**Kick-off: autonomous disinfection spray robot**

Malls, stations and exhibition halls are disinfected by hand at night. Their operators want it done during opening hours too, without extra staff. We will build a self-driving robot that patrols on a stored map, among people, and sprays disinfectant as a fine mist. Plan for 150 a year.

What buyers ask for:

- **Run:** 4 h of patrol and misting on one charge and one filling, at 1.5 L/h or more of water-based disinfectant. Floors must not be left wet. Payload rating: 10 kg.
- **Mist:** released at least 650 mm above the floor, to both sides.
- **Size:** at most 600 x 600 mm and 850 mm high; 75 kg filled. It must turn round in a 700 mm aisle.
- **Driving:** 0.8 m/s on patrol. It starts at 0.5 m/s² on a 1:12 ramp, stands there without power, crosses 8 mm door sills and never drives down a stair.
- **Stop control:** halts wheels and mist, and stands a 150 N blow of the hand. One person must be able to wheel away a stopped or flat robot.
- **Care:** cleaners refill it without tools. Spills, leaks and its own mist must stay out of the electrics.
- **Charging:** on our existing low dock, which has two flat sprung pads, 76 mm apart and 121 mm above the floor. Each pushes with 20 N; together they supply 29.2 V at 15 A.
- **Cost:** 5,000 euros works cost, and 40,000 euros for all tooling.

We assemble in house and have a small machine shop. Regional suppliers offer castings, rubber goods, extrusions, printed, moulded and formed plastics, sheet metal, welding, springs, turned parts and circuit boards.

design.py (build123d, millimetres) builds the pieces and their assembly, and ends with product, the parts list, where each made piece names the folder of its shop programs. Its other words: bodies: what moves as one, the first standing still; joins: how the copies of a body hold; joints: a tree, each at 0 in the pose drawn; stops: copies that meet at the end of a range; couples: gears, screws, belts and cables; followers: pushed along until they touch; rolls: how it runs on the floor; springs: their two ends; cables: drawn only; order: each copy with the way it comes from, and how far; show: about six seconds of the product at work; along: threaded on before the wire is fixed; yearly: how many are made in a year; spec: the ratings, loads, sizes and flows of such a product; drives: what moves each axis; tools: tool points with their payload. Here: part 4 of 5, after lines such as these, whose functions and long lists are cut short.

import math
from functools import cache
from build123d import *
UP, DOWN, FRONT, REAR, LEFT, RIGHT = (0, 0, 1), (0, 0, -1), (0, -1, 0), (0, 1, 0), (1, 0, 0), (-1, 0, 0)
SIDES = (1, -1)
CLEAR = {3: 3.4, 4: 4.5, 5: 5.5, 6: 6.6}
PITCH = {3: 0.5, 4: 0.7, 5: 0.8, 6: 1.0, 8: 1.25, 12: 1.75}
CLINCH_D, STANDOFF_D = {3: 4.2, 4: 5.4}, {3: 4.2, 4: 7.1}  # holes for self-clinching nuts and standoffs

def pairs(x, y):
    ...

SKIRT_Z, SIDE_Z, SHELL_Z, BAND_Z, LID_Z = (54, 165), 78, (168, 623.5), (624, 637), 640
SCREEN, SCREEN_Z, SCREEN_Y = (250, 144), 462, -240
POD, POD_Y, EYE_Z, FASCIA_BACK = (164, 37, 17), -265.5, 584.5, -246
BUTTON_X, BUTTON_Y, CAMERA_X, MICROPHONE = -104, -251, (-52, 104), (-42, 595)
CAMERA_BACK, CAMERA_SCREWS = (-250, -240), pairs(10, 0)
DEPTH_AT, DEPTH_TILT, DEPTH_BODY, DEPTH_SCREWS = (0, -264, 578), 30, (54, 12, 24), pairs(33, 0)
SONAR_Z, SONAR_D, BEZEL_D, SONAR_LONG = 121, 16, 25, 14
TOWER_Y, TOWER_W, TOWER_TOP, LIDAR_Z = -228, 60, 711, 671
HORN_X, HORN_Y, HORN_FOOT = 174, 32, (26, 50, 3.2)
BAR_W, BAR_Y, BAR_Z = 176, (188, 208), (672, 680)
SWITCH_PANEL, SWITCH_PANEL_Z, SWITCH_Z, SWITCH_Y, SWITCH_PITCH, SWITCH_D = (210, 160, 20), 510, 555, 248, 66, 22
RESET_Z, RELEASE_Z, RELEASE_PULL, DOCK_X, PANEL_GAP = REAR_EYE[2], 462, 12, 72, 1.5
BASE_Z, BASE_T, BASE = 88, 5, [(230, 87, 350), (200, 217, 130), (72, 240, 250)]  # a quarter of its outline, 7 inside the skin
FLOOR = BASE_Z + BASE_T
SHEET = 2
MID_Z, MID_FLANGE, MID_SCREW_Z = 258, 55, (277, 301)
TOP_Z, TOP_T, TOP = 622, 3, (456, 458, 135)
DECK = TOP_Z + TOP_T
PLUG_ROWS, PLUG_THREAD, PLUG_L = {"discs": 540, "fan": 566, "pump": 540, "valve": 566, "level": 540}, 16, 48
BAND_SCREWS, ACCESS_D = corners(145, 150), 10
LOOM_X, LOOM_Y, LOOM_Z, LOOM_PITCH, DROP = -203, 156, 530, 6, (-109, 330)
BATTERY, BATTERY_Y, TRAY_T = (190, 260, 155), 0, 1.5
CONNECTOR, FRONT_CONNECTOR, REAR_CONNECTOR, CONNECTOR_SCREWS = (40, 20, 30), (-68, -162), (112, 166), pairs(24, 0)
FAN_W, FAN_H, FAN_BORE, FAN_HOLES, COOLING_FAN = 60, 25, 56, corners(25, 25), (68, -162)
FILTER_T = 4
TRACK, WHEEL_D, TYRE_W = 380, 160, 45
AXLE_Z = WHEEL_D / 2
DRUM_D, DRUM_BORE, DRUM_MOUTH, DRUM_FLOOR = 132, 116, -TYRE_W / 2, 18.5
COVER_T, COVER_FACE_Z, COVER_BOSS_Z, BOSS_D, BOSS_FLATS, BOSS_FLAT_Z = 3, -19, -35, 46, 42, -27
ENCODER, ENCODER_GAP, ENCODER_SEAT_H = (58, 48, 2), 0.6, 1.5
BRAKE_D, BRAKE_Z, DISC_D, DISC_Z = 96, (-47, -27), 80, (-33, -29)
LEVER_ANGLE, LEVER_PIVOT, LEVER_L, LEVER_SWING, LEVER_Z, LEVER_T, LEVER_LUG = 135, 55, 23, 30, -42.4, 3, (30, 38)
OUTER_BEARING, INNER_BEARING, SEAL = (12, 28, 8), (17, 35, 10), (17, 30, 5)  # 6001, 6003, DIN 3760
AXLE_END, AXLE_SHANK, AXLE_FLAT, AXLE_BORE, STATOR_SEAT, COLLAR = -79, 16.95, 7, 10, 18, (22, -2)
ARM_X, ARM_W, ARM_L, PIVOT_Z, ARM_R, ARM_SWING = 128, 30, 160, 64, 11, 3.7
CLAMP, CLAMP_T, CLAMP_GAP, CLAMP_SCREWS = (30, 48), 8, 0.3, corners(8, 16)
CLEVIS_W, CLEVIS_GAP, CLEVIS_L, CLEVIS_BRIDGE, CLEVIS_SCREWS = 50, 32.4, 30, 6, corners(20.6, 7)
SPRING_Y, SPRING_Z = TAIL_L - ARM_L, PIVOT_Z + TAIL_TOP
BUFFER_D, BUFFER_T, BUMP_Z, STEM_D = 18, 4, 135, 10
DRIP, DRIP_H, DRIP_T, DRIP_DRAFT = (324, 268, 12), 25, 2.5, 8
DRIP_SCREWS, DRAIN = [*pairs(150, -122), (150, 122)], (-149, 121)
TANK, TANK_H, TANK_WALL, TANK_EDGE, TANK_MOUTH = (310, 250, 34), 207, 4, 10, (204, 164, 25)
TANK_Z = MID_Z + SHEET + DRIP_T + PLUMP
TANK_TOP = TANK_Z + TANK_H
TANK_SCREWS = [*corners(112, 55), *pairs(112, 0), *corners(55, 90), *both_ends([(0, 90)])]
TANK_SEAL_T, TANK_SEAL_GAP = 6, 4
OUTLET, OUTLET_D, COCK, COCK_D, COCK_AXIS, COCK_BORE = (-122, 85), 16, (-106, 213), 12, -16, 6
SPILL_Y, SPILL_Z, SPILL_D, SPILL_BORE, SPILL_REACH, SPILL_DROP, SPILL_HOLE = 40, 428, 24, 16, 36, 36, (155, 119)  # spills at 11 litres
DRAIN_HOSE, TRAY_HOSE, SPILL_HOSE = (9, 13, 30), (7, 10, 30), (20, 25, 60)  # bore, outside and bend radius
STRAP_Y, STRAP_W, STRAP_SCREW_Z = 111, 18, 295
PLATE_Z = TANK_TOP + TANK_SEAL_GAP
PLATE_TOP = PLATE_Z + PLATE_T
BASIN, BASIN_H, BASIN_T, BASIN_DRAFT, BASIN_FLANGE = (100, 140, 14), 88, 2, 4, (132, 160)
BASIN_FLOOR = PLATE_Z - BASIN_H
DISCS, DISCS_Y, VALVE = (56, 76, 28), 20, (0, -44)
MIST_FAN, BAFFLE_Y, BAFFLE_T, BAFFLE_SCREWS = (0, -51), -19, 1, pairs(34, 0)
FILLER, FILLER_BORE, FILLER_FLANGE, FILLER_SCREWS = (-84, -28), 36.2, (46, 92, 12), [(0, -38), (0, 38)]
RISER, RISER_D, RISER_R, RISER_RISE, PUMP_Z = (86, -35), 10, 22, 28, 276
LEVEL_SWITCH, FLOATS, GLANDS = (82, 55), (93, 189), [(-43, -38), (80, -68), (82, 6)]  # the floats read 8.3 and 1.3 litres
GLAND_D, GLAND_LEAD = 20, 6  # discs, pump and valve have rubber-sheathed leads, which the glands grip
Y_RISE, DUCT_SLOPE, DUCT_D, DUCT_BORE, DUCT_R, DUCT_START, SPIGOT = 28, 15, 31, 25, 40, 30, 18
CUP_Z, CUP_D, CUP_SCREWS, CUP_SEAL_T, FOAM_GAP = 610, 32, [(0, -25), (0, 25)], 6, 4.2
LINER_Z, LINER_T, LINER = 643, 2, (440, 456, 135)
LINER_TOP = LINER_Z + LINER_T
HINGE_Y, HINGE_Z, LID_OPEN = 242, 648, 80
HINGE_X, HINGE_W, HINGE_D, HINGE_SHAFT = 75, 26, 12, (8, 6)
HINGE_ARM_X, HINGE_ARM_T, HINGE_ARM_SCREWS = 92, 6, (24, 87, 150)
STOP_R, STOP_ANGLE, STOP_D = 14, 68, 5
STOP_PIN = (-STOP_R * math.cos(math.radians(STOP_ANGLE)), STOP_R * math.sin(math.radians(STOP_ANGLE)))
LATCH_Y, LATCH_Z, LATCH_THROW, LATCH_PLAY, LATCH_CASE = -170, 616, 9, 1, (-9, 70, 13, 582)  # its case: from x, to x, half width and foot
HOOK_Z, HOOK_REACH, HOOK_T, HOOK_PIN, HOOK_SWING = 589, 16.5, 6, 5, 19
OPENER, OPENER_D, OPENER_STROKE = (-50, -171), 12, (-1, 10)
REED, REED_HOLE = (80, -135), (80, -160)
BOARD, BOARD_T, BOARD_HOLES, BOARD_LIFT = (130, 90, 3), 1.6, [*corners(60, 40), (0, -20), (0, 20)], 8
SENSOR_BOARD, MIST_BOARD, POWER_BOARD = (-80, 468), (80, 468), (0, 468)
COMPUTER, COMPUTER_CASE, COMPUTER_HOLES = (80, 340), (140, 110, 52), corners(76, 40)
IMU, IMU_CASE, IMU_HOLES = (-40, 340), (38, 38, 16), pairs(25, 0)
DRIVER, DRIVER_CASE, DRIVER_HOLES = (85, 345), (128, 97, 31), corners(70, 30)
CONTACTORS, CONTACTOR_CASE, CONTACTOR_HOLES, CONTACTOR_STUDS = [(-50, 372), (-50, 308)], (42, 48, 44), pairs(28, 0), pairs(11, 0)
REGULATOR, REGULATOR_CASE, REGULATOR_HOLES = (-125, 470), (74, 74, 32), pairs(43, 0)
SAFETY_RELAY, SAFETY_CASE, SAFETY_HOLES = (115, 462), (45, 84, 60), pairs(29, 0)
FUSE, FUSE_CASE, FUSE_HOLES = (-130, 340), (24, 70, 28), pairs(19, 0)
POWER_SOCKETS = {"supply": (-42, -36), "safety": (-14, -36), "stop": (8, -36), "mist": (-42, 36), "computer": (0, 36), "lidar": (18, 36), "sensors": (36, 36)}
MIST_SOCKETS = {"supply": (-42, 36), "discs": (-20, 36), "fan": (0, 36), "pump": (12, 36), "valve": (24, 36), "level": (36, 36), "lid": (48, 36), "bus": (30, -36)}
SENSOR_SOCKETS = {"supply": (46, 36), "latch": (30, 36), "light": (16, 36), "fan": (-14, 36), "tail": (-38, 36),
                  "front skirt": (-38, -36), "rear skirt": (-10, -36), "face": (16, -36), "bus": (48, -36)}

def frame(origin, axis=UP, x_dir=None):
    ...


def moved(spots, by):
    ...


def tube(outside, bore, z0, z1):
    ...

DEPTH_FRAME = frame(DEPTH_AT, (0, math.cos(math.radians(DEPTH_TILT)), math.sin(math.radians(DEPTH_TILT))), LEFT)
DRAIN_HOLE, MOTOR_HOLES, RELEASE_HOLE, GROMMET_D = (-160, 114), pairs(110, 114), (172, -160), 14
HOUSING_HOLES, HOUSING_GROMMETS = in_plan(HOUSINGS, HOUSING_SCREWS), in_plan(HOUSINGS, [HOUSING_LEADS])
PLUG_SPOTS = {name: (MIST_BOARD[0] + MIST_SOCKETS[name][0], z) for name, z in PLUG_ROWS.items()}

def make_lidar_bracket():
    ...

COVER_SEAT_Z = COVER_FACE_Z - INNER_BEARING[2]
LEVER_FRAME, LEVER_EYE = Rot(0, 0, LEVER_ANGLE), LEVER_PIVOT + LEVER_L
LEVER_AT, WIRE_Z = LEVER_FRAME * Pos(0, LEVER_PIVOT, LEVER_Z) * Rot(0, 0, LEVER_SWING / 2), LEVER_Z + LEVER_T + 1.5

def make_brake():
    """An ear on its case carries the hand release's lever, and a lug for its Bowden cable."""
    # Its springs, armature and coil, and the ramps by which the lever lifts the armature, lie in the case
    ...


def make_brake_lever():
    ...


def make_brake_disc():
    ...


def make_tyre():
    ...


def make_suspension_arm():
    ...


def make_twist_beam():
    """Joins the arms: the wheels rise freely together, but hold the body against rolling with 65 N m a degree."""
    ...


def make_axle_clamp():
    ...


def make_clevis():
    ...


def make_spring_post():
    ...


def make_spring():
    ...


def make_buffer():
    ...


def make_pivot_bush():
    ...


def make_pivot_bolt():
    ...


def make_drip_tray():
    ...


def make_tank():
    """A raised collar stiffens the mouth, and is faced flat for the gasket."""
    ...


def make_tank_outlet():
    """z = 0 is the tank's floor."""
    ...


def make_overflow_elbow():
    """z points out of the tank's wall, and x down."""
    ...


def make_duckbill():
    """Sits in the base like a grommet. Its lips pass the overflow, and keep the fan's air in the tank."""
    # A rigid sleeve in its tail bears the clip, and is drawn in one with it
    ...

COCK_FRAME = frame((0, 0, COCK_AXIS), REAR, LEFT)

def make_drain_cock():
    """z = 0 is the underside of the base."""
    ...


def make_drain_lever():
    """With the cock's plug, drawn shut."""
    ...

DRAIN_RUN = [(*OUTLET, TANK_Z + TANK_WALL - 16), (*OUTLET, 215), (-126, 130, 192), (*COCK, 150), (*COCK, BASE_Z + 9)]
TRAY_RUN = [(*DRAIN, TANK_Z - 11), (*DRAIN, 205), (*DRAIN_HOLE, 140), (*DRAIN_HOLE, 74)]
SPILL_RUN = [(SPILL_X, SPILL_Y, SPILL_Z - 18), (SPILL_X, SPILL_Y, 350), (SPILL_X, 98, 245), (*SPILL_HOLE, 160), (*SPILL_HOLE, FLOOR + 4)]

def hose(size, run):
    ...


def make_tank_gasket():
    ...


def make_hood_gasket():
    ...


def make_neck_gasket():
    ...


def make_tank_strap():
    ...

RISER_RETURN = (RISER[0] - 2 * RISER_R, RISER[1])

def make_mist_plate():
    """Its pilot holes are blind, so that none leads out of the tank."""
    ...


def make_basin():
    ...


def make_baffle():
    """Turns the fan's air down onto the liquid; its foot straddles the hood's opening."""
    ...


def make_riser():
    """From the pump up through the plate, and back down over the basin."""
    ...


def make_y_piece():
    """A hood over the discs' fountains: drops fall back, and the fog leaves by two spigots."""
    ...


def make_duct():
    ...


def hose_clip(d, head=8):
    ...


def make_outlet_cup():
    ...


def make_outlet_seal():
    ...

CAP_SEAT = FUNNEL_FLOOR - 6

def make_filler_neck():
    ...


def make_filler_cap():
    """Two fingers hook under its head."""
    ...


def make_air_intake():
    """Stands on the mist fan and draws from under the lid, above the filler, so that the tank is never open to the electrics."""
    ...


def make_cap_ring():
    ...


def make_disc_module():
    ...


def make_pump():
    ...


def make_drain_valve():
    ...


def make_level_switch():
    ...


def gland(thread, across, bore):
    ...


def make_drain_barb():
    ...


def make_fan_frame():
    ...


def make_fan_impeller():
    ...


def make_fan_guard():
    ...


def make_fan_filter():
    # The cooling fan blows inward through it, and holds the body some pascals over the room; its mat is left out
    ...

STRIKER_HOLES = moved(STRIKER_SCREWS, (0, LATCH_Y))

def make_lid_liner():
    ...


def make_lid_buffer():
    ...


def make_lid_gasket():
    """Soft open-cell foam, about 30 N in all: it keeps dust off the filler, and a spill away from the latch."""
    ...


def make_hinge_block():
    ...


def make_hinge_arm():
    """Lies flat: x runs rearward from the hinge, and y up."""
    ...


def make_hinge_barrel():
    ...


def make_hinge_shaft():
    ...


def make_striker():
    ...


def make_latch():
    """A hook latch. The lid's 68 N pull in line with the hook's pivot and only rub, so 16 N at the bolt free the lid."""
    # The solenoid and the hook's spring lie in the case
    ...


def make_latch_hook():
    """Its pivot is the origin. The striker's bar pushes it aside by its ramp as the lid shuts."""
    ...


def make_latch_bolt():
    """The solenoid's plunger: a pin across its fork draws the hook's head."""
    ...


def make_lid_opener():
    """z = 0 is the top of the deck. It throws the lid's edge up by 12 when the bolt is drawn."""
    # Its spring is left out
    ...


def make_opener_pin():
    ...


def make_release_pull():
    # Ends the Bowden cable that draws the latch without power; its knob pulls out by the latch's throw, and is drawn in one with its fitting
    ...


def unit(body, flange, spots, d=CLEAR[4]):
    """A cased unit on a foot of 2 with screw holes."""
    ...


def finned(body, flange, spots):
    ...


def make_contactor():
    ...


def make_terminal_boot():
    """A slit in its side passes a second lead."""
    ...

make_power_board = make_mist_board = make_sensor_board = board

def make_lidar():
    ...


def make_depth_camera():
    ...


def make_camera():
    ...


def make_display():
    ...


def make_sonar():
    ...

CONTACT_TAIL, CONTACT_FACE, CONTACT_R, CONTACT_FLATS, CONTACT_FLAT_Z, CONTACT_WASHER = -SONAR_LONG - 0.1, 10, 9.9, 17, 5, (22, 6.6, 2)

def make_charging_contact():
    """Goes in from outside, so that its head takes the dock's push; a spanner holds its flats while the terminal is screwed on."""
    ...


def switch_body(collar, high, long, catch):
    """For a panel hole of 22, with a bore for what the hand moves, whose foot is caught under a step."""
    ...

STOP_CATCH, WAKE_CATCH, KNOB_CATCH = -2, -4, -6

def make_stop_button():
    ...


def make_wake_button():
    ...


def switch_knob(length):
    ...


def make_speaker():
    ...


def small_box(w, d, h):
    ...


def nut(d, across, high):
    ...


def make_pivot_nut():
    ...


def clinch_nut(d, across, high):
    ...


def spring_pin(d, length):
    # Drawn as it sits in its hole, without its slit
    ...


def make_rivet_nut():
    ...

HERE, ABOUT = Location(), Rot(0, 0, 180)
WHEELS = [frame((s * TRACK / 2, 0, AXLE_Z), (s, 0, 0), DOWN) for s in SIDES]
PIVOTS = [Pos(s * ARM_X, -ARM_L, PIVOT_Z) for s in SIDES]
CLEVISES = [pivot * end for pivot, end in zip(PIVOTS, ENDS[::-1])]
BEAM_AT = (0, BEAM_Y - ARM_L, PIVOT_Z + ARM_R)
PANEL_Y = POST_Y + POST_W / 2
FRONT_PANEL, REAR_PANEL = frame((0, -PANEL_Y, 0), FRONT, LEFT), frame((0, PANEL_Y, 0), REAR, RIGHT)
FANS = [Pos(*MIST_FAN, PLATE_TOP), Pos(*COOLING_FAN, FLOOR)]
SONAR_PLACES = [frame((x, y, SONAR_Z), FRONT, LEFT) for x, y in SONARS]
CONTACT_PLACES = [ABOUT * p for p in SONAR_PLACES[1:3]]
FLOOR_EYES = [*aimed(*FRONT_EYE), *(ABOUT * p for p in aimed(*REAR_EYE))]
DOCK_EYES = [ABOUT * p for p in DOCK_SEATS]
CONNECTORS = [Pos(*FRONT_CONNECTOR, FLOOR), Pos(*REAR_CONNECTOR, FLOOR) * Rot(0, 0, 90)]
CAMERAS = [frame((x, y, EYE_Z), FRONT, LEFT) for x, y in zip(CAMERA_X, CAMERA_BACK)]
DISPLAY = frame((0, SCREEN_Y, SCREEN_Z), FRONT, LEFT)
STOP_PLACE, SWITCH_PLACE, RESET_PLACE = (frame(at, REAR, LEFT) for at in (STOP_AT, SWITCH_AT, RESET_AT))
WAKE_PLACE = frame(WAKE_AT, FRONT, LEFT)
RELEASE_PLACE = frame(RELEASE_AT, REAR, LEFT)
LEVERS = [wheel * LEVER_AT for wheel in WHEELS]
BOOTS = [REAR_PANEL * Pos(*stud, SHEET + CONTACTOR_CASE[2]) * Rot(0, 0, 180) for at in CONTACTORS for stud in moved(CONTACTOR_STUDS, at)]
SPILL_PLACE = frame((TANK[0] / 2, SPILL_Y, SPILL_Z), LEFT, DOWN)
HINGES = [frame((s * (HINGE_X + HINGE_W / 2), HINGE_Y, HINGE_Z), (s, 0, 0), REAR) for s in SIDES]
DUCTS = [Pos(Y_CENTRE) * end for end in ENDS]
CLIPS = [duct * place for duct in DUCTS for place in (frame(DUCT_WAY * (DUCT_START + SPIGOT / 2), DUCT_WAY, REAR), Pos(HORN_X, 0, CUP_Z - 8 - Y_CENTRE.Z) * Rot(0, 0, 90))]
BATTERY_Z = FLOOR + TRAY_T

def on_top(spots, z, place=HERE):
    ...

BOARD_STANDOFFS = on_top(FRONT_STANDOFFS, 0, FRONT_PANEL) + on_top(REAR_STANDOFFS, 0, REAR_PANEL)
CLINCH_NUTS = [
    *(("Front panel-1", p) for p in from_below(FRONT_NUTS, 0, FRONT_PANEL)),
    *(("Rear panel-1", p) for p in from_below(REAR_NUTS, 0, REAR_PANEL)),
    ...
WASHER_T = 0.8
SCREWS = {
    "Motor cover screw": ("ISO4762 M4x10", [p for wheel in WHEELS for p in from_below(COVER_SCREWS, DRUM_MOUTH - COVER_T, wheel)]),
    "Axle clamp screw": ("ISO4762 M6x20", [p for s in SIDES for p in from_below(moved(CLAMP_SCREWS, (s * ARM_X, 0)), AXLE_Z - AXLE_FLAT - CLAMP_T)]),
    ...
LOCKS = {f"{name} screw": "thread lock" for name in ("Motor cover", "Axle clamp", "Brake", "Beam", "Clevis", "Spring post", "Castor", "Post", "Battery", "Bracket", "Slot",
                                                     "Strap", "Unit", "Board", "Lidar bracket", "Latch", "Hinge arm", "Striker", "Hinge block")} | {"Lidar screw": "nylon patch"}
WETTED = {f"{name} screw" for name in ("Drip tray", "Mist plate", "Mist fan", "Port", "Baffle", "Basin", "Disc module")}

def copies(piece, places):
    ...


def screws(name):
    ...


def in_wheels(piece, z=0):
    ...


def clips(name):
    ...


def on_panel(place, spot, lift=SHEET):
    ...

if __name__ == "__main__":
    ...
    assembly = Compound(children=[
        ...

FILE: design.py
        *in_wheels(make_tyre()),  # Tyre
        *in_wheels(tube(*ENCODER[:2], 0, ENCODER[2]), COVER_FACE_Z),  # Encoder ring
        *in_wheels(tube(17.1, OUTER_BEARING[0], 0, OUTER_BEARING[2]), DRUM_FLOOR),  # Drum bearing inner ring
        *in_wheels(tube(OUTER_BEARING[1], 17.2, 0, OUTER_BEARING[2]), DRUM_FLOOR),  # Drum bearing outer ring
        *in_wheels(tube(22.8, INNER_BEARING[0], 0, INNER_BEARING[2]), COVER_SEAT_Z),  # Cover bearing inner ring
        *in_wheels(tube(INNER_BEARING[1], 22.9, 0, INNER_BEARING[2]), COVER_SEAT_Z),  # Cover bearing outer ring
        *in_wheels(tube(SEAL[1], SEAL[0], 0, SEAL[2]), COVER_BOSS_Z),  # Shaft seal
        *in_wheels(make_brake()),  # Brake
        *in_wheels(make_brake_disc()),  # Brake disc
        *copies(make_brake_lever(), LEVERS),  # Brake lever
        *copies(make_suspension_arm(), PIVOTS),  # Suspension arm
        Pos(BEAM_AT) * make_twist_beam(),  # Twist beam-1
        *copies(make_axle_clamp(), on_top(pairs(ARM_X, 0), AXLE_Z - AXLE_FLAT - CLAMP_T)),  # Axle clamp
        *copies(make_pivot_bush(), [p * frame((s * ARM_W / 2, 0, 0), (s, 0, 0)) for p in PIVOTS for s in SIDES]),  # Pivot bush
        *copies(make_clevis(), CLEVISES),  # Clevis
        *copies(make_pivot_bolt(), [p * frame((-CLEVIS_W / 2, 0, 0), RIGHT) for p in CLEVISES]),  # Pivot bolt
        *copies(make_pivot_nut(), [p * frame((CLEVIS_W / 2, 0, 0), LEFT) for p in CLEVISES]),  # Pivot nut
        *copies(make_spring_post(), on_top(pairs(ARM_X, SPRING_Y), FLOOR)),  # Spring post
        *copies(make_spring(), on_top(pairs(ARM_X, SPRING_Y), SPRING_Z)),  # Suspension spring
        *copies(make_buffer(), on_top(pairs(ARM_X, SPRING_Y), FLOOR) + on_top(pairs(ARM_X, SPRING_Y), BUMP_Z)),  # Buffer

        Pos(0, 0, TANK_Z) * make_drip_tray(),  # Drip tray-1
        *copies(tube(9, 4.3, 0, WASHER_T), on_top(DRIP_SCREWS, TANK_Z)),  # Sealing washer
        Pos(*DRAIN, TANK_Z) * make_drain_barb(),  # Drain barb-1
        Pos(*DRAIN, MID_Z - 4) * nut(8, 13, 4),  # Drain nut-1
        Pos(0, 0, TANK_Z) * make_tank(),  # Tank-1
        Pos(*OUTLET, TANK_Z + TANK_WALL) * make_tank_outlet(),  # Tank outlet-1
        Pos(*OUTLET, TANK_Z - DRIP_T - 5) * nut(OUTLET_D, 24, 5),  # Outlet nut-1
        Pos(*COCK, BASE_Z) * make_drain_cock(),  # Drain cock-1
        Pos(*COCK, BASE_Z) * COCK_FRAME * make_drain_lever(),  # Drain lever-1
        SPILL_PLACE * make_overflow_elbow(),  # Overflow elbow-1
        SPILL_PLACE * Pos(0, 0, -TANK_WALL - 6) * nut(SPILL_D, 32, 6),  # Overflow nut-1
        Pos(*SPILL_HOLE, BASE_Z) * make_duckbill(),  # Duckbill-1
        HERE * hose(DRAIN_HOSE, DRAIN_RUN),  # Drain hose-1
        HERE * hose(TRAY_HOSE, TRAY_RUN),  # Tray hose-1
        HERE * hose(SPILL_HOSE, SPILL_RUN),  # Overflow hose-1
        *clips("Drain hose"),  # Drain hose clip
        *clips("Tray hose"),  # Tray hose clip
        *clips("Overflow hose"),  # Overflow hose clip
        *copies(make_rivet_nut(), on_top(TANK_SCREWS, TANK_TOP)),  # Rivet nut
        Pos(0, 0, PLATE_Z - TANK_SEAL_T) * make_tank_gasket(),  # Tank gasket-1
        *copies(make_tank_strap(), [Pos(0, s * STRAP_Y) for s in SIDES]),  # Tank strap
        Pos(0, 0, PLATE_Z) * make_mist_plate(),  # Mist plate-1
        Pos(0, 0, BASIN_FLOOR) * make_basin(),  # Basin-1
        Pos(0, 0, BASIN_FLOOR) * make_disc_module(),  # Disc module-1
        Pos(*VALVE, BASIN_FLOOR - BASIN_T) * make_drain_valve(),  # Drain valve-1
        Pos(*VALVE, BASIN_FLOOR) * nut(10, 14, 3),  # Valve nut-1
        Pos(0, BAFFLE_Y, PLATE_Z) * Rot(0, 0, 90) * make_baffle(),  # Baffle-1
        Pos(*RISER, PUMP_Z + 30) * make_riser(),  # Riser-1
        *copies(gland(16, 18, RISER_D), on_top([RISER, RISER_RETURN], PLATE_TOP)),  # Riser fitting
        Pos(*RISER, PUMP_Z) * make_pump(),  # Pump-1
        Pos(*LEVEL_SWITCH, PLATE_Z) * make_level_switch(),  # Level switch-1
        *copies(gland(GLAND_D, 24, GLAND_LEAD), [p * Rot(0, 0, 30) for p in on_top(GLANDS, PLATE_TOP)]),  # Cable gland
        *copies(make_fan_frame(), FANS),  # Fan frame
        *copies(make_fan_impeller(), FANS),  # Fan impeller
        FANS[0] * Pos(0, 0, FAN_H) * make_air_intake(),  # Air intake-1
        FANS[1] * Pos(0, 0, FAN_H) * make_fan_guard(),  # Fan guard-1
        Pos(*COOLING_FAN, BASE_Z - FILTER_T) * make_fan_filter(),  # Fan filter-1
        Pos(0, DISCS_Y, PLATE_TOP) * make_y_piece(),  # Y-piece-1
        Pos(0, DISCS_Y, PLATE_TOP) * make_hood_gasket(),  # Hood gasket-1
        *copies(make_duct(), DUCTS),  # Mist duct
        *copies(hose_clip(DUCT_D), CLIPS),  # Hose clip
        *copies(make_outlet_cup(), on_top(pairs(HORN_X, HORN_Y), 0)),  # Outlet cup
        *copies(make_outlet_seal(), on_top(pairs(HORN_X, HORN_Y), LINER_Z - FOAM_GAP)),  # Outlet seal
        Pos(*FILLER, PLATE_TOP) * make_filler_neck(),  # Filler neck-1
        Pos(*FILLER, PLATE_TOP) * make_neck_gasket(),  # Neck gasket-1
        Pos(*FILLER, CAP_SEAT) * make_filler_cap(),  # Filler cap-1
        Pos(*FILLER, CAP_SEAT - 8) * make_cap_ring(),  # Cap O-ring-1

        Pos(0, 0, LINER_Z) * make_lid_liner(),  # Lid liner-1
        Pos(0, 0, BAND_Z[1]) * make_lid_gasket(),  # Lid gasket-1
        *copies(make_lid_buffer(), on_top(BAND_SCREWS[:2], BAND_Z[1])),  # Lid buffer
        *copies(make_hinge_block(), [Pos(s * HINGE_X, HINGE_Y, HINGE_Z) for s in SIDES]),  # Hinge block
        *copies(make_hinge_barrel(), HINGES),  # Hinge barrel
        *copies(make_hinge_shaft(), HINGES),  # Hinge shaft
        *copies(spring_pin(STOP_D, 20), [Pos(0, *STOP_PIN) * hinge * Pos(0, 0, -13) for hinge in HINGES]),  # Stop pin
        *copies(make_hinge_arm(), [frame((s * HINGE_ARM_X - HINGE_ARM_T / 2, HINGE_Y, HINGE_Z), LEFT, REAR) for s in SIDES]),  # Hinge arm
        Pos(0, LATCH_Y) * make_striker(),  # Striker-1
        *copies(clinch_nut(3, 6.3, 1.5), on_top(STRIKER_HOLES, LINER_TOP)),  # Striker nut
        Pos(0, LATCH_Y) * make_latch(),  # Latch-1
        Pos(0, LATCH_Y, HOOK_Z) * make_latch_hook(),  # Latch hook-1
        Pos(0, LATCH_Y) * make_latch_bolt(),  # Latch bolt-1
        Pos(*OPENER, DECK) * make_lid_opener(),  # Lid opener-1
        Pos(*OPENER, DECK) * make_opener_pin(),  # Opener pin-1
        Pos(*OPENER, TOP_Z - 6) * nut(OPENER_D, 18, 6),  # Opener nut-1
        Pos(*RELEASE_HOLE, BASE_Z) * make_release_pull(),  # Release pull-1
        Pos(*REED, DECK) * small_box(24, 8, 7),  # Lid switch-1
        Pos(*REED, LINER_TOP) * small_box(24, 8, 7),  # Lid magnet-1

        Pos(0, TOWER_Y, DECK) * make_lidar_bracket(),  # Lidar bracket-1
        Pos(0, TOWER_Y, LIDAR_Z) * make_lidar(),  # Lidar-1
        DEPTH_FRAME * make_depth_camera(),  # Depth camera-1
        *copies(make_camera(), CAMERAS),  # Camera
        DISPLAY * make_display(),  # Display-1
        *copies(make_sonar(), [*SONAR_PLACES, *(ABOUT * p for p in SONAR_PLACES[::3])]),  # Ultrasonic sensor
        *copies(make_sonar(), DOCK_EYES),  # Dock receiver
        *copies(make_sonar(), FLOOR_EYES),  # Floor sensor
        *copies(make_charging_contact(), CONTACT_PLACES),  # Charging contact
        *copies(tube(*CONTACT_WASHER[:2], CONTACT_TAIL - CONTACT_WASHER[2], CONTACT_TAIL), CONTACT_PLACES),  # Terminal washer
        *copies(unit(CONNECTOR, (56, 20), CONNECTOR_SCREWS, CLEAR[3]), CONNECTORS),  # Skirt connector
        Pos(0, sum(BAR_Y) / 2, BAR_Z[0]) * small_box(160, 8, 2),  # LED strip-1
        STOP_PLACE * switch_body(34, 7, 38, STOP_CATCH),  # Stop switch-1
        STOP_PLACE * make_stop_button(),  # Stop button-1
        SWITCH_PLACE * switch_body(34, 4, 35, KNOB_CATCH),  # Main switch-1
        SWITCH_PLACE * switch_knob(34),  # Main switch knob-1
        RELEASE_PLACE * switch_body(34, 4, 45, KNOB_CATCH),  # Brake release-1
        RELEASE_PLACE * switch_knob(44),  # Brake release knob-1
        WAKE_PLACE * switch_body(25, 3, 25, WAKE_CATCH),  # Wake switch-1
        WAKE_PLACE * make_wake_button(),  # Wake button-1
        RESET_PLACE * switch_body(25, 3, 25, WAKE_CATCH),  # Reset switch-1
        RESET_PLACE * make_wake_button(),  # Reset button-1
        *copies(nut(SWITCH_D, 25, 4), [*(p * Pos(0, 0, -7) for p in (STOP_PLACE, SWITCH_PLACE, RESET_PLACE, RELEASE_PLACE)), WAKE_PLACE * Pos(0, 0, BUTTON_Y - FASCIA_BACK - 4)]),  # Panel nut
        frame((-SWITCH_PITCH, SWITCH_Y - 3, SWITCH_Z), REAR) * make_speaker(),  # Speaker-1

        on_panel(FRONT_PANEL, COMPUTER) * finned(COMPUTER_CASE, (164, 110), COMPUTER_HOLES),  # Computer-1
        on_panel(FRONT_PANEL, IMU) * unit(IMU_CASE, (60, 38), IMU_HOLES),  # Inertial unit-1
        on_panel(REAR_PANEL, DRIVER) * finned(DRIVER_CASE, (150, 97), DRIVER_HOLES),  # Wheel driver-1
        *copies(make_contactor(), [on_panel(REAR_PANEL, at) for at in CONTACTORS]),  # Contactor
        *copies(make_terminal_boot(), BOOTS),  # Terminal boot
        on_panel(REAR_PANEL, REGULATOR) * finned(REGULATOR_CASE, (98, 74), REGULATOR_HOLES),  # Regulator-1
        on_panel(REAR_PANEL, SAFETY_RELAY) * unit(SAFETY_CASE, (70, 84), SAFETY_HOLES),  # Safety relay-1
        on_panel(REAR_PANEL, FUSE) * unit(FUSE_CASE, (50, 24), FUSE_HOLES),  # Main fuse-1
        on_panel(FRONT_PANEL, SENSOR_BOARD, BOARD_LIFT) * make_sensor_board(),  # Sensor board-1
        on_panel(FRONT_PANEL, MIST_BOARD, BOARD_LIFT) * make_mist_board(),  # Mist board-1
        on_panel(REAR_PANEL, POWER_BOARD, BOARD_LIFT) * make_power_board(),  # Power board-1
        *copies(tube(STANDOFF_D[3], 3, 0, BOARD_LIFT), BOARD_STANDOFFS),  # Board standoff

        *screws("Motor cover screw"),  # Motor cover screw, thread lock
        *screws("Axle clamp screw"),  # Axle clamp screw, thread lock
        *screws("Brake screw"),  # Brake screw, thread lock
        *screws("Beam screw"),  # Beam screw, thread lock
        *screws("Clevis screw"),  # Clevis screw, thread lock
        *screws("Spring post screw"),  # Spring post screw, thread lock
        *screws("Castor screw"),  # Castor screw, thread lock
        *screws("Post screw"),  # Post screw, thread lock
        *screws("Battery screw"),  # Battery screw, thread lock
        *screws("Bracket screw"),  # Bracket screw, thread lock
        *screws("Housing screw"),  # Housing screw
        *screws("Connector screw"),  # Connector screw
        *screws("Cooling fan screw"),  # Cooling fan screw
        *screws("Slot screw"),  # Slot screw, thread lock
        *screws("Drip tray screw"),  # Drip tray screw
        *screws("Mist plate screw"),  # Mist plate screw
        *screws("Strap screw"),  # Strap screw, thread lock
        *screws("Mist fan screw"),  # Mist fan screw
        *screws("Port screw"),  # Port screw
        *screws("Baffle screw"),  # Baffle screw
        *screws("Basin screw"),  # Basin screw
        *screws("Disc module screw"),  # Disc module screw
        *screws("Cup screw"),  # Cup screw
        *screws("Unit screw"),  # Unit screw, thread lock
        *screws("Board screw"),  # Board screw, thread lock
        *screws("Lidar screw"),  # Lidar screw, nylon patch
        *screws("Lidar bracket screw"),  # Lidar bracket screw, thread lock
        *screws("Latch screw"),  # Latch screw, thread lock
        *screws("Display screw"),  # Display screw
        *screws("Camera screw"),  # Camera screw
        *screws("Terminal screw"),  # Terminal screw
        *screws("Switch panel screw"),  # Switch panel screw
        *screws("Switch bracket screw"),  # Switch bracket screw
        *screws("Upper shell screw"),  # Upper shell screw
        *screws("Shell rail screw"),  # Shell rail screw
        *screws("Skirt bracket screw"),  # Skirt bracket screw
        *screws("Lower shell screw"),  # Lower shell screw
        *screws("Band screw"),  # Band screw
        *screws("Hatch screw"),  # Hatch screw
        *screws("Liner screw"),  # Liner screw
        *screws("Horn screw"),  # Horn screw
        *screws("Hinge arm screw"),  # Hinge arm screw, thread lock
        *screws("Striker screw"),  # Striker screw, thread lock
        *screws("Hinge block screw"),  # Hinge block screw, thread lock
        *screws("Hinge cover screw"),  # Hinge cover screw
    ])


# ---------------------------------------------------------------- cables
def lead(d, colour, *stations, bend=3.2):
    """A cable through corners, each rounded to so many diameters. A station is a point of the frame, or (body, point)."""
    stations = [(s[0], Vector(s[1])) if len(tuple(s)) == 2 else ("frame", Vector(s)) for s in stations]
    ways = [(b[1] - a[1]).normalized() for a, b in zip(stations, stations[1:])]
    through = [(*stations[0], ways[0])]
    for (body, corner), before, after in zip(stations[1:], ways, ways[1:]):
        leg = bend * d * math.tan(math.radians(before.get_angle(after)) / 2)
        through += [(body, corner - before * leg, before), (body, corner + after * leg, after)] if leg > 0.1 else [(body, corner, after)]
    through.append((*stations[-1], ways[-1]))
    return {"d": d, "finish": f"{colour} rubber", "through": [[body, [round(v, 2) for v in point], [round(v, 3) for v in way]] for body, point, way in through]}


def cores(count, colour, *points):
    """Single cores side by side."""
    return [lead(1.4, colour, *(Vector(point) + Vector(1, 1, 1) * 1.2 * (k - (count - 1) / 2) for point in points)) for k in range(count)]


def socket(board_at, sockets, side):
    """Gives the way out of a board's socket: to a depth before the panel, then up or down to a height."""
    def way_out(name, depth, height, shift=0):
        x, z = -side * (board_at[0] + sockets[name][0]) + shift, board_at[1] + sockets[name][1]
        return [(x, side * (PANEL_Y + BOARD_LIFT + BOARD_T), z), (x, side * depth, z), (x, side * depth, height)]
    return way_out


power, mist, sensor = socket(POWER_BOARD, POWER_SOCKETS, 1), socket(MIST_BOARD, MIST_SOCKETS, -1), socket(SENSOR_BOARD, SENSOR_SOCKETS, -1)
PORT_Z, DRIVER_Z, TERMINAL = COMPUTER[1] + COMPUTER_CASE[1] / 2, DRIVER[1] - DRIVER_CASE[1] / 2, (BATTERY_Y + BATTERY[1] / 2 + 8, BATTERY_Z + 120)


def port(x, height, y=-189):
    return [(x, y, PORT_Z), (x, y, height)]


def motor_cable(s, arm, *tail):
    """Potted in the axle with silicone; out of its inner end, in a slack bend under the base, and up through its grommet."""
    hub, (x, y) = TRACK / 2, MOTOR_HOLES[0]
    return lead(5.5, "black", (arm, (s * hub, 0, AXLE_Z - 28)), (arm, (s * (hub - 14.5), 0, AXLE_Z)), (arm, (s * 92, 0, AXLE_Z)), (s * 88, 55, 66), (s * x, y, 66),
                (s * x, y, 222), (s * 112, 154, 222), *tail)


def brake_cable(k, *tail):
    """From a brake's case up through its housing's grommet, beside the Bowden cable."""
    s, arm, (x, y) = SIDES[k], ARMS[k], HOUSING_GROMMETS[k]
    root, z = s * (TRACK / 2 + BRAKE_Z[1] - 7), AXLE_Z + BRAKE_D / 2
    return lead(3, "grey", (arm, (root, 0, z)), (arm, (root, 0, z + 14)), (x + s * 2.2, y, 190), (x + s * 2.2, y, 222), (s * 154, 50, 222), (s * 136, 75, 228), (s * 136, 135, 228), *tail)


def release_cables(k):
    """A Bowden cable: its sheath runs from the brake release to the lug of a brake, and its wire from a crank of the knob on to the lever."""
    s, arm, (_, y) = SIDES[k], ARMS[k], HOUSING_GROMMETS[k]
    lug, knee, pin = (tuple((WHEELS[k] * LEVER_FRAME * Pos(along, LEVER_EYE, WIRE_Z)).position) for along in (LEVER_LUG[1], LEVER_EYE - abs(y) * math.sqrt(2), -3.5))
    x, back = -RELEASE_PULL / 2, 230 + 5 * k
    way = [(x, back, 405), (s * 137, back, 300), (s * 137, 205, 238), (s * 137, 70, 238), (knee[0], y, 238), (arm, knee)]
    return [lead(4, "black", (x, back, RELEASE_Z - 9), *way, (arm, lug), bend=8),
            lead(1.6, "grey", ("brake release", (x, back, RELEASE_Z - RELEASE_PULL / 2)), *way, (LEVER_NAMES[k], pin), bend=20)]


def loom(k, front, rear):
    """Runs round the right-hand posts in the k-th place of their clamps; front and rear take the height and give the points at each end."""
    z = LOOM_Z + k * LOOM_PITCH
    return [*front(z), (LOOM_X, -LOOM_Y, z), (LOOM_X, LOOM_Y, z), *rear(z)[::-1]]


def drop(k, name, depth=170):
    """From the sensor board down through the k-th place of the front panel's clamp."""
    x, y = DROP[0] + 14 * (k - 1), -PANEL_Y - SHEET - 8
    return [*sensor(name, depth, 405), (x, y, DROP[1] + 25), (x, y, 275)]


def to_socket(d, colour, name):
    """From the mist board to the back of a socket in the front panel."""
    x, z = PLUG_SPOTS[name]
    return lead(d, colour, *mist(name, PANEL_Y + 13 + 3.2 * d, z), (x, -PANEL_Y - 12, z))


def from_plug(name, y):
    x, z = PLUG_SPOTS[name]
    return [(x, PLUG_L - PANEL_Y, z), (x, y, z)]


def behind(place, *distances):
    """Points on the axis of a 16 mm sensor, from its back."""
    return [tuple((place * Pos(0, 0, -SONAR_LONG - 3 - d)).position) for d in distances]


def skirt_loop(place, back, connector, top, *shift):
    """From a skirt's seat up and over to its connector, long enough to draw the skirt off by 160."""
    start, (x, y, _) = behind(place, 0, back)
    plug = moved([connector], shift)[0]
    return [start, (x, y, SONAR_Z), (x, y, top), (*plug, top), (*plug, FLOOR + CONNECTOR[2])]


def hung(start, across, low, y=-215):
    """A service loop behind the front shell, which can stand off by 200: from a start that points up or forward, down to low and across."""
    x, _, z = start[-1]
    return [*start, (x, y, z), (x, y, low), (across, y, low)]


def depth_point(back):
    return tuple((DEPTH_FRAME * Pos(0, 0, DEPTH_BODY[2] + 2 + back)).position)


def floor_lead(k):
    """From the sensor board by a service loop to a floor sensor in the front shell."""
    root, (x, y, z) = behind(FLOOR_EYES[k], 0, 28)
    return lead(2.5, "grey", *hung(sensor("face", 170, 0, -4 * SIDES[k])[:1], x, 250 + 8 * k, y), (x, y, z), root)


def tail_lead(place, shift):
    """From a sensor of the switch panel to the splice of its harness."""
    start, (x, y, z) = behind(place, 0, 18)
    return lead(2.5, "grey", start, (x, y, z), Vector(SPLICE) + Vector(20, shift, shift), SPLICE)


HANDS, HEAD_LEADS = ("left", "right"), {"discs": 4.5, "fan": 2.5, "pump": 3.5, "valve": 3.5, "level": 3}
ARMS, LEVER_NAMES = ([f"{hand} {part}" for hand in HANDS] for part in ("arm", "brake lever"))
SPLICE, STUD_Y, STUD_Z, SAFETY_Z = (-75, 203, 524), PANEL_Y + SHEET + 54, [z for _, z in CONTACTORS], [SAFETY_RELAY[1] + s * SAFETY_CASE[1] / 2 for s in (-1, 1)]
REGULATOR_Z, CONTACT_Y = REGULATOR[1] - REGULATOR_CASE[1] / 2, 234.6

# Supply rails
#   25.6 V, 40 A: battery, main fuse, main switch; on to the two contactors in series in 6 mm2, and to the regulator in 2.5 mm2 silicone wire, which bears 45 A.
#   25.6 V, 30 A, switched by the contactors: wheel driver, which feeds each hub motor with 8 A, 18 A at peak, reads its Hall sensors and encoder through the same
#     cable, and holds each brake off through a cable of its own.
#   24 V, 12 A, from the regulator: power board, which fuses the four rails below.
#   24 V, 10 A, switched by the two stop relays: mist board, which drives discs (5.8 A), mist fan, pump and drain valve, and reads the two floats and the lid switch.
#     Each of the mist head's five leads has a plug of its own coding on the hatch's side of the front panel.
#   12 V, 3 A, from the power board's converter: computer (display, cameras, inertial unit and speaker on its ports) and lidar.
#   24 V, 3 A: sensor board, which drives latch, light bar and cooling fan, reads the wake button, and makes 5 V for the ultrasonic, floor and dock sensors.
#   24 V, 1 A: safety relay, with the coils of contactors and stop relays on its four contacts.
#   29.2 V, 15 A: the two charging contacts, through the rear skirt's connector to the battery's fused charge port, which is dead until it sees the dock's voltage.
# Either channel of the stop button drops the safety relay, and with it wheels and mist; the brakes fall in. It closes again only on the reset button, with both
# contactors' mirror contacts shut, and reports to the computer. The battery reports charge, current and temperature on the wheel driver's CAN bus.
# The brake release needs no power: it pulls both brakes off by Bowden cables, and its two contacts lie in the stop button's channels, so nothing drives meanwhile.
# A cable that ends on a unit holds all of that unit's cores; the units' plugs, lugs and ties are left out
CABLES = [
    lead(5, "red", (63, *TERMINAL), (63, 175, TERMINAL[1]), (130, 175, 235), (130, 162, 275), (130, 162, 305)),
    lead(5, "red", (130, 162, 375), (130, 162, 400), (130, 192, 430), (130, 192, 555), (71, 192, 555), (71, 213, 555)),
    lead(5, "red", (61, 213, 555), (61, 195, 555), (61, 195, 480), (61, 222, 445), (61, 222, STUD_Z[0]), (61, STUD_Y, STUD_Z[0])),
    lead(5, "red", (39, STUD_Y, STUD_Z[0]), (39, 222, STUD_Z[0]), (39, 222, STUD_Z[1]), (39, STUD_Y, STUD_Z[1])),
    lead(5, "red", (61, STUD_Y, STUD_Z[1]), (61, 222, STUD_Z[1]), (61, 222, 272), (-70, 172, 272), (-70, 172, DRIVER_Z)),
    lead(5, "black", (50, *TERMINAL), (50, 186, TERMINAL[1]), (-85, 186, 230), (-85, 162, 270), (-85, 162, DRIVER_Z)),
    lead(3.5, "red", (64, 197, STUD_Z[0]), (93, 197, STUD_Z[0]), (93, 165, 410), (93, 165, REGULATOR_Z)),
    lead(3.5, "black", (42, *TERMINAL), (42, 166, TERMINAL[1]), (42, 172, 245), (100, 172, 265), (100, 168, 410), (100, 168, REGULATOR_Z)),
    lead(3.5, "red", *power("supply", 186, 408, 2.5), (110, 186, 408), (110, 168, 420), (110, 168, REGULATOR_Z)),
    lead(3.5, "black", *power("supply", 193, 402, -2.5), (117, 193, 402), (117, 168, 420), (117, 168, REGULATOR_Z)),
    lead(3, "purple", (-55, *TERMINAL), (-55, 160, TERMINAL[1]), (-55, 160, 250), (-98, 172, 250), (-98, 172, DRIVER_Z)),
    motor_cable(1, "left arm", (112, 154, 261), (-40, 154, 261), (-40, 154, DRIVER_Z)),
    motor_cable(-1, "right arm", (-112, 154, DRIVER_Z)),
    brake_cable(0, (121, 161, 228), (121, 161, 266), (-28, 161, 266), (-28, 161, DRIVER_Z)),
    brake_cable(1, (-128, 158, 228), (-128, 158, DRIVER_Z)),
    # Stop circuit
    lead(4, "yellow", (0, SWITCH_Y - 38, SWITCH_Z), (0, 190, SWITCH_Z), (-105, 196, 535), (-105, 196, SAFETY_Z[1])),
    lead(4, "yellow", (0, SWITCH_Y - 45, RELEASE_Z), (0, 188, RELEASE_Z), (12, 186, 520), (5, 186, SWITCH_Z - 6), (5, SWITCH_Y - 38, SWITCH_Z - 6)),
    *cores(2, "blue", (0, SWITCH_Y - 25, RESET_Z), (0, 198, RESET_Z), (-60, 198, 490), (SAFETY_CASE[0] / 2 - SAFETY_RELAY[0], 198, 490)),
    lead(3, "black", *power("safety", 190, 402), (-108, 190, 402), (-108, 190, SAFETY_Z[0])),
    lead(4, "yellow", *power("stop", 182, 406), (-100, 182, 406), (-100, 182, SAFETY_Z[0])),
    lead(3.5, "grey", (29, 184, STUD_Z[0]), (5, 184, STUD_Z[0]), (-15, 198, 396), (-116, 198, 396), (-116, 198, SAFETY_Z[0])),
    lead(3.5, "grey", (29, 184, STUD_Z[1]), (5, 184, STUD_Z[1]), (-15, 198, 388), (-126, 198, 388), (-126, 198, SAFETY_Z[0])),
    # Skirts: each has a harness with a loop and a keyed plug
    *(lead(2.5, "grey", *skirt_loop(place, 30, FRONT_CONNECTOR, 215 + 4 * k, 8 * k - 12, 0)) for k, place in enumerate(SONAR_PLACES)),
    *(lead(2.5, "grey", *skirt_loop(ABOUT * place, 8.5, REAR_CONNECTOR, top, 5, shift)) for place, top, shift in zip(SONAR_PLACES[::3], (205, 200), (12, 4))),
    *(lead(4, colour, (x, CONTACT_Y, SONAR_Z), (x, 212, SONAR_Z), (x, 212, top), (107, y, top), (107, y, FLOOR + CONNECTOR[2]))
      for colour, x, y, top in (("red", 38, 178, 186), ("black", -38, 170, 192))),
    *(lead(4, colour, (x, *TERMINAL), (x, y, TERMINAL[1]), (x, y, z), (107, y, z), (107, y, FLOOR + CONNECTOR[2]))
      for colour, x, y, z in (("red", -47, 154, 170), ("black", -63, 161, 162))),
    lead(4, "grey", *drop(0, "front skirt"), (-109, FRONT_CONNECTOR[1], FLOOR + 18), (FRONT_CONNECTOR[0] - CONNECTOR[0] / 2, FRONT_CONNECTOR[1], FLOOR + 18)),
    lead(3.5, "grey", *drop(1, "rear skirt"), (-109, -155, 245), (103, -150, 245), (103, 128, 245), (103, 128, 160), (117, 154, 145), (117, 154, FLOOR + CONNECTOR[2])),
    # Between front and rear, clear of the tank and the hatch
    lead(4.5, "grey", *loom(0, lambda z: sensor("tail", 170, z), lambda z: [SPLICE, (-90, 203, 524), (-140, 210, z)]), bend=2.8),
    *(tail_lead(place, shift) for place, shift in zip([*FLOOR_EYES[2:], *DOCK_EYES], (-1.5, -0.5, 0.5, 1.5))),
    lead(3, "yellow", *loom(1, lambda z: port(124, z), lambda z: [(-125, 165, SAFETY_Z[1]), (-125, 165, z)])),
    lead(3, "black", *loom(2, lambda z: sensor("light", 178, z), lambda z: [(0, 198, BAR_Z[0]), (0, 198, 600), (-50, 182, z)])),
    lead(4, "black", *loom(3, lambda z: sensor("supply", 182, z), lambda z: power("sensors", 172, z))),
    lead(3, "black", *loom(4, lambda z: [(-2, TOWER_Y, LIDAR_Z), (-2, TOWER_Y, 612), (-3, -205, 595), (-20, -180, z)], lambda z: power("lidar", 172, z))),
    lead(4, "black", *loom(5, lambda z: [*port(18, 410), (0, -189, 425), (0, -180, z)], lambda z: power("computer", 172, z))),
    lead(5, "black", *loom(6, lambda z: mist("supply", 174, z), lambda z: power("mist", 174, z))),
    *cores(2, "grey", *loom(7, lambda z: port(134, z), lambda z: [(-SWITCH_PITCH, SWITCH_Y - 23, SWITCH_Z), (-SWITCH_PITCH, 200, SWITCH_Z), (-100, 185, z)])),
    lead(3, "purple", *loom(8, lambda z: port(140, z), lambda z: [(-140, 162, DRIVER_Z + DRIVER_CASE[1]), (-140, 162, 404), (-160, 172, 420), (-160, 172, z)])),
    # Computer
    lead(4, "blue", *port(30, 580), (3, -205, 595), (2, TOWER_Y, 612), (2, TOWER_Y, LIDAR_Z)),
    lead(4, "black", *hung(port(50, 420), 20, 300), (20, -215, 470), (20, SCREEN_Y + 12, 470)),
    lead(3.5, "black", *hung(port(70, 420), 0, 290), (0, -215, 560), depth_point(26), depth_point(0)),
    lead(3, "black", *hung(port(86, 420), CAMERA_X[0], 280), (CAMERA_X[0], -215, EYE_Z), (CAMERA_X[0], CAMERA_BACK[0] + 3, EYE_Z)),
    lead(3, "black", *hung(port(98, 420), 122, 300), (122, -215, 545), (CAMERA_X[1], -215, EYE_Z), (CAMERA_X[1], CAMERA_BACK[1] + 3, EYE_Z)),
    lead(3, "grey", (10, -160, 340), (-21, -160, 340)),
    lead(3, "purple", *mist("bus", 172, PORT_Z)),
    lead(3, "purple", *sensor("bus", 172, 375), (10, -172, 375)),
    # Mist unit: five sockets, and one cable to each gland
    *(to_socket(d, "black", name) for name, d in HEAD_LEADS.items()),
    *(lead(HEAD_LEADS[name] if name in ("fan", "level") else GLAND_LEAD, "black", *from_plug(name, y), *way, bend=3) for name, y, way in (
        ("discs", -79, [(GLANDS[0][0], -79, 545), (*GLANDS[0], 545), (*GLANDS[0], PLATE_Z - 40), (-23, -12, BASIN_FLOOR + DISCS[2])]),
        ("fan", -86, [(46, -64, 556), (46, -64, PLATE_TOP + 12), (FAN_W / 2, -64, PLATE_TOP + 12)]),
        ("pump", -88, [(*GLANDS[1], 540), (*GLANDS[1], 335), (94, -48, 315), (94, -48, PUMP_Z + 26)]),
        ("valve", -30, [(*GLANDS[2], 556), (*GLANDS[2], BASIN_FLOOR - 18), (12, VALVE[1], BASIN_FLOOR - 18)]),
        ("level", -25, [(116, -5, 505), (116, LEVEL_SWITCH[1], 505), (*LEVEL_SWITCH, 505), (*LEVEL_SWITCH, PLATE_Z + 16)]))),
    *cores(2, "grey", *mist("lid", 164, 590), (*REED_HOLE, 596), (*REED_HOLE, DECK + 5), (REED[0], REED[1] - 4, DECK + 5)),
    # Sensor board
    lead(2.5, "black", *sensor("latch", 192, 606), (62, -192, 606), (62, LATCH_Y - LATCH_CASE[2], 606)),
    *cores(2, "grey", *hung(sensor("face", 170, 0)[:1], BUTTON_X, 290, -208), (BUTTON_X, -208, EYE_Z), (BUTTON_X, BUTTON_Y + 25, EYE_Z)),
    floor_lead(0), floor_lead(1),
    lead(2.5, "black", *drop(2, "fan", 186), (-95, -155, 255), (20, -162, 235), (20, -162, FLOOR + 42), (28, -162, FLOOR + 19), (COOLING_FAN[0] - FAN_W / 2, -162, FLOOR + 19)),
    # Bowden cables: one draws the latch by hand, from under the base, and two release the brakes
    lead(4, "black", (LATCH_CASE[1], LATCH_Y, LATCH_Z - 4), (150, LATCH_Y, LATCH_Z - 4), (150, LATCH_Y, 560), (*RELEASE_HOLE, 510), (*RELEASE_HOLE, BASE_Z + 9), bend=8),
    *release_cables(0), *release_cables(1),
]


# ---------------------------------------------------------------- product
def in_full(piece):
    return f"{piece}, {LOCKS[piece]}" if piece in LOCKS else piece


def named(piece, *numbers):
    return [f"{in_full(piece)}-{n}" for n in numbers]


def numbered(piece, first, last):
    return named(piece, *range(first, last + 1))


def share(piece, k, each):
    """The k-th set of a piece's copies."""
    return numbered(piece, k * each + 1, (k + 1) * each)


def every(name):
    return numbered(name, 1, len(SCREWS[name][1]))


def put(what, way=None, travel=60):
    step = {"put": [what] if isinstance(what, str) else what}
    return step if way is None else {**step, "from": list(way), "travel": travel}


def group(name, *steps):
    return {"group": name, "steps": list(steps)}


def by_way(piece, places, numbers, travel):
    """Steps that put copies in along their own axes, one step for each direction."""
    ways = {}
    for n in numbers:
        ways.setdefault(tuple(round(v, 4) + 0 for v in Plane(places[n - 1]).z_dir), []).append(n)
    return [put(named(piece, *some), way, travel) for way, some in ways.items()]


def driven(name, *numbers, further=3):
    standard, places = SCREWS[name]
    return by_way(name, places, numbers or range(1, len(places) + 1), float(standard.split("x")[1]) + further)


def clinched(sheet):
    """A sheet, and then its nuts."""
    hosts, places = zip(*CLINCH_NUTS)
    return [put(sheet), *by_way("Clinch nut", places, [n for n, host in enumerate(hosts, 1) if host == sheet], 10)]


def made(material, finish, *names, **more):
    return {name: {"folder": name.lower().replace(" ", "_").replace("-", "_"), "material": material, "finish": finish, **more} for name in names}


def bought(what, finish, material, grams, *threads):
    return {"bought": what, "finish": finish, "material": material, "grams": grams, **({"threads": list(threads)} if threads else {})}


def thread(male, d, pitch, z0, z1, spot=(0, 0)):
    return {"male": male, "d": d, "pitch": pitch, "from": [*spot, z0], "to": [*spot, z1]}


def fastener(name):
    standard = SCREWS[name][0]
    if not standard.startswith("FLANGED"):
        return {"bought": standard, **(STAINLESS if name in WETTED else {})}
    length = int(standard.split("x")[1])
    return bought(f"flanged button screw M4 x {length}, flange 9.4", "zinc steel", "steel", 2, thread(True, 4, PITCH[4], 0, -length))


WHITE, BLACK, DARK = "#f1f3f4 plastic", "#1c1c1e plastic", "#323538 plastic"
STAINLESS = {"material": "stainless steel 316", "finish": "stainless steel"}
MOTOR = "frameless brushless outer-rotor motor 24 V 150 W, 27 slots, 30 magnets, stator 104 x 22, with Hall sensors and 4096-count magnetic encoder"
CASTOR = "swivel castor 65 mm, ball race, polyurethane wheel, 40 kg"
FAN = "fan 60 x 60 x 25 with brushless motor 24 V 3 W, IP68"
HINGE = "torque hinge 12 mm with knurled barrel and friction brake, 3.5 N m"
LATCH = "solenoid hook latch 24 V 30 W at 10 % duty, 25 N, 9 mm throw, spring return, with eye for a release cable"
PLUNGER = "spring plunger M12 with flange, 11 mm stroke, 36 N to 46 N"
BRAKE = "spring-applied holding brake 5 N m, 96 x 20, released by 24 V 6 W or by its hand lever, 50 N over 12 mm"
RELEASE = "rotary freewheel control 22 mm for two Bowden cables, 12 mm pull, with detent and two NC contacts 24 V 3 A"
BALL_VALVE = "miniature ball valve M12, bore 6, PVDF, with hose tail 9 and detent"
STOP = "emergency stop button 22 mm, latching, two NC contacts, 24 V 3 A"
SWITCH = "rotary battery main switch 22 mm, 32 V 50 A, with detent"
WAKE = "push button 22 mm, momentary, 24 V 1 A"
PIECES = {
    **made("ABS", WHITE, "Front shell", "Rear shell", "Side panel", "Skirt", "Rear skirt", "Lid", "Skirt rail"),
    **made("ABS", BLACK, "Shell rail", "Wheel housing"),
    **made("ABS", DARK, "Rim band"),
    **made("acrylic", "#242327 clear", "Face window"),  # smoked
    **made("PA12", "#f1f3f4 paint", "Lidar cover", "Hinge cover"),
    **made("PA12", BLACK, "Display bezel", "Shell lug left", "Shell lug right", "Side lug", "Side rail", "Lid rib", "Notch collar"),
    **made("PA12", "#2b2c2e paint", "Fascia", "Sensor holder", "Switch panel", "Horn", "Y-piece", "Outlet cup", "Filler neck", "Air intake"),
    **made("resin", "#f0cfdc plastic", "Light bar"),
    **made("mild steel S235", "black paint", "Base plate"),
    **made("steel DC01", "zinc steel", "Middle deck", "Front panel", "Rear panel", "Battery tray", "Battery strap"),
    **made("mild steel S235", "zinc steel", "Axle clamp", "Shell bracket", "Skirt bracket", "Switch bracket", "Battery keeper"),
    **made("aluminium 6063-T6", "aluminium", "Post"),
    **made("aluminium 5052-H32", "aluminium", "Top deck"),
    **made("aluminium 5052-H32", "black paint", "Lid liner"),
    **made("aluminium 6061-T6", "aluminium", "Drum", "Motor cover", "Suspension arm", "Clevis", "Hinge block"),
    **made("aluminium 6061-T6", "#2b2c2e paint", "Lidar bracket"),
    **made("stainless steel 304", "stainless steel", "Tank strap", "Hinge arm", "Striker"),
    **made("stainless steel 316", "stainless steel", "Baffle", "Riser"),
    **made("steel C45", "blackened steel", "Axle"),
    **made("steel C45", "zinc steel", "Twist beam"),
    **made("free-cutting steel 11SMnPb30", "zinc steel", "Spring post"),
    **made("spring steel", "blackened steel", "Suspension spring"),
    **made("brass C360", "nickel", "Charging contact"),
    **made("HDPE", "#e8e6dc plastic", "Tank"),
    **made("HDPE", BLACK, "Mist plate"),
    **made("HDPE", "#2a62b8 plastic", "Filler cap"),
    **made("PP", "#d8dadb plastic", "Drip tray", "Basin"),
    **made("PP", BLACK, "Service hatch"),
    **made("rubber NR", "black rubber", "Buffer", "Lid buffer"),
    **made("foam", "black rubber", "Tank gasket", "Hood gasket", "Neck gasket", "Outlet seal", "Strap pad"),  # closed-cell EPDM
    **made("foam", "black rubber", "Lid gasket"),  # open-cell polyurethane
    **made("FR4", "green plastic", "Power board", "Mist board", "Sensor board"),
    **{in_full(name): fastener(name) for name in SCREWS},
    "Clinch nut": {"bought": "CLINCH M4"},
    "Striker nut": {"bought": "CLINCH M3"},
    "Sealing washer": {"bought": "NYLON M4"},
    "Insert": {"bought": "INSERT M4x8"},
    "Band standoff": {"bought": "STANDOFF M4x12"},
    "Board standoff": {"bought": "STANDOFF M3x8"},
    "Pivot nut": {"bought": "ISO7040 M8"},
    "Drain nut": {"bought": "ISO4035 M8"},
    "Opener nut": {"bought": "ISO4035 M12"},
    "Cap O-ring": {"bought": "ORING 31x3", "material": "rubber EPDM"},
    "Drum bearing inner ring": {"bought": "BEARING 6001"},
    "Drum bearing outer ring": {"bought": "BEARING 6001"},
    "Cover bearing inner ring": {"bought": "BEARING 6003"},
    "Cover bearing outer ring": {"bought": "BEARING 6003"},
    "Stop pin": bought("spring pin ISO 8752 5 x 20", "blackened steel", "spring steel", 2),
    "Rest pin": bought("spring pin ISO 8752 4 x 24", "blackened steel", "spring steel", 1.5),
    "Circlip": {**bought("circlip DIN 471 18 x 1.2", "blackened steel", "spring steel", 1), "flexible": True},
    "Terminal washer": bought("washer DIN 440 6.6 x 22 x 2, tinned", "nickel", "brass", 6),
    "Slot nut": bought("T-slot nut M4 with spring ball, slot 6", "zinc steel", "steel", 3, thread(False, 4, 0.7, -0.4, -5)),
    "Rivet nut": bought("closed-end blind rivet nut M4 with a spacer head 4 high and a seal under it, stainless", "stainless steel", "stainless steel 316", 3,
        thread(False, 4, 0.7, TANK_SEAL_GAP, -11)),
    "Deck grommet": bought("rubber grommet, hole 14, bore 9, panel 3", "black rubber", "rubber EPDM", 1),
    "Base grommet": bought("rubber grommet, hole 14, bore 9, panel 5", "black rubber", "rubber EPDM", 1),
    "Housing grommet": bought("rubber grommet, hole 14, bore 9, panel 2", "black rubber", "rubber EPDM", 1),
    "Funnel seal": bought("sleeve grommet for pipe 48, hole 56, panel 2", "black rubber", "rubber EPDM", 9),
    "Base plug": bought("blanking plug for hole 11", "black rubber", "rubber EPDM", 0.7),
    "Side plug": bought("blanking plug for hole 6", "black rubber", "rubber EPDM", 0.2),
    "Terminal boot": bought("insulating terminal boot for stud M6", "red rubber", "silicone", 2),
    "Skirt seal": bought("self-adhesive soft EPDM foam tape 10 x 8, 600 long", "black rubber", "foam", 6),
    "Side seal": bought("self-adhesive soft EPDM foam tape 10 x 8, 227 long", "black rubber", "foam", 2),
    **{f"Seam strip {hand}": bought("self-adhesive EPDM strip 20 x 2, 500 and 150 long", "black rubber", "rubber EPDM", 30) for hand in HANDS},
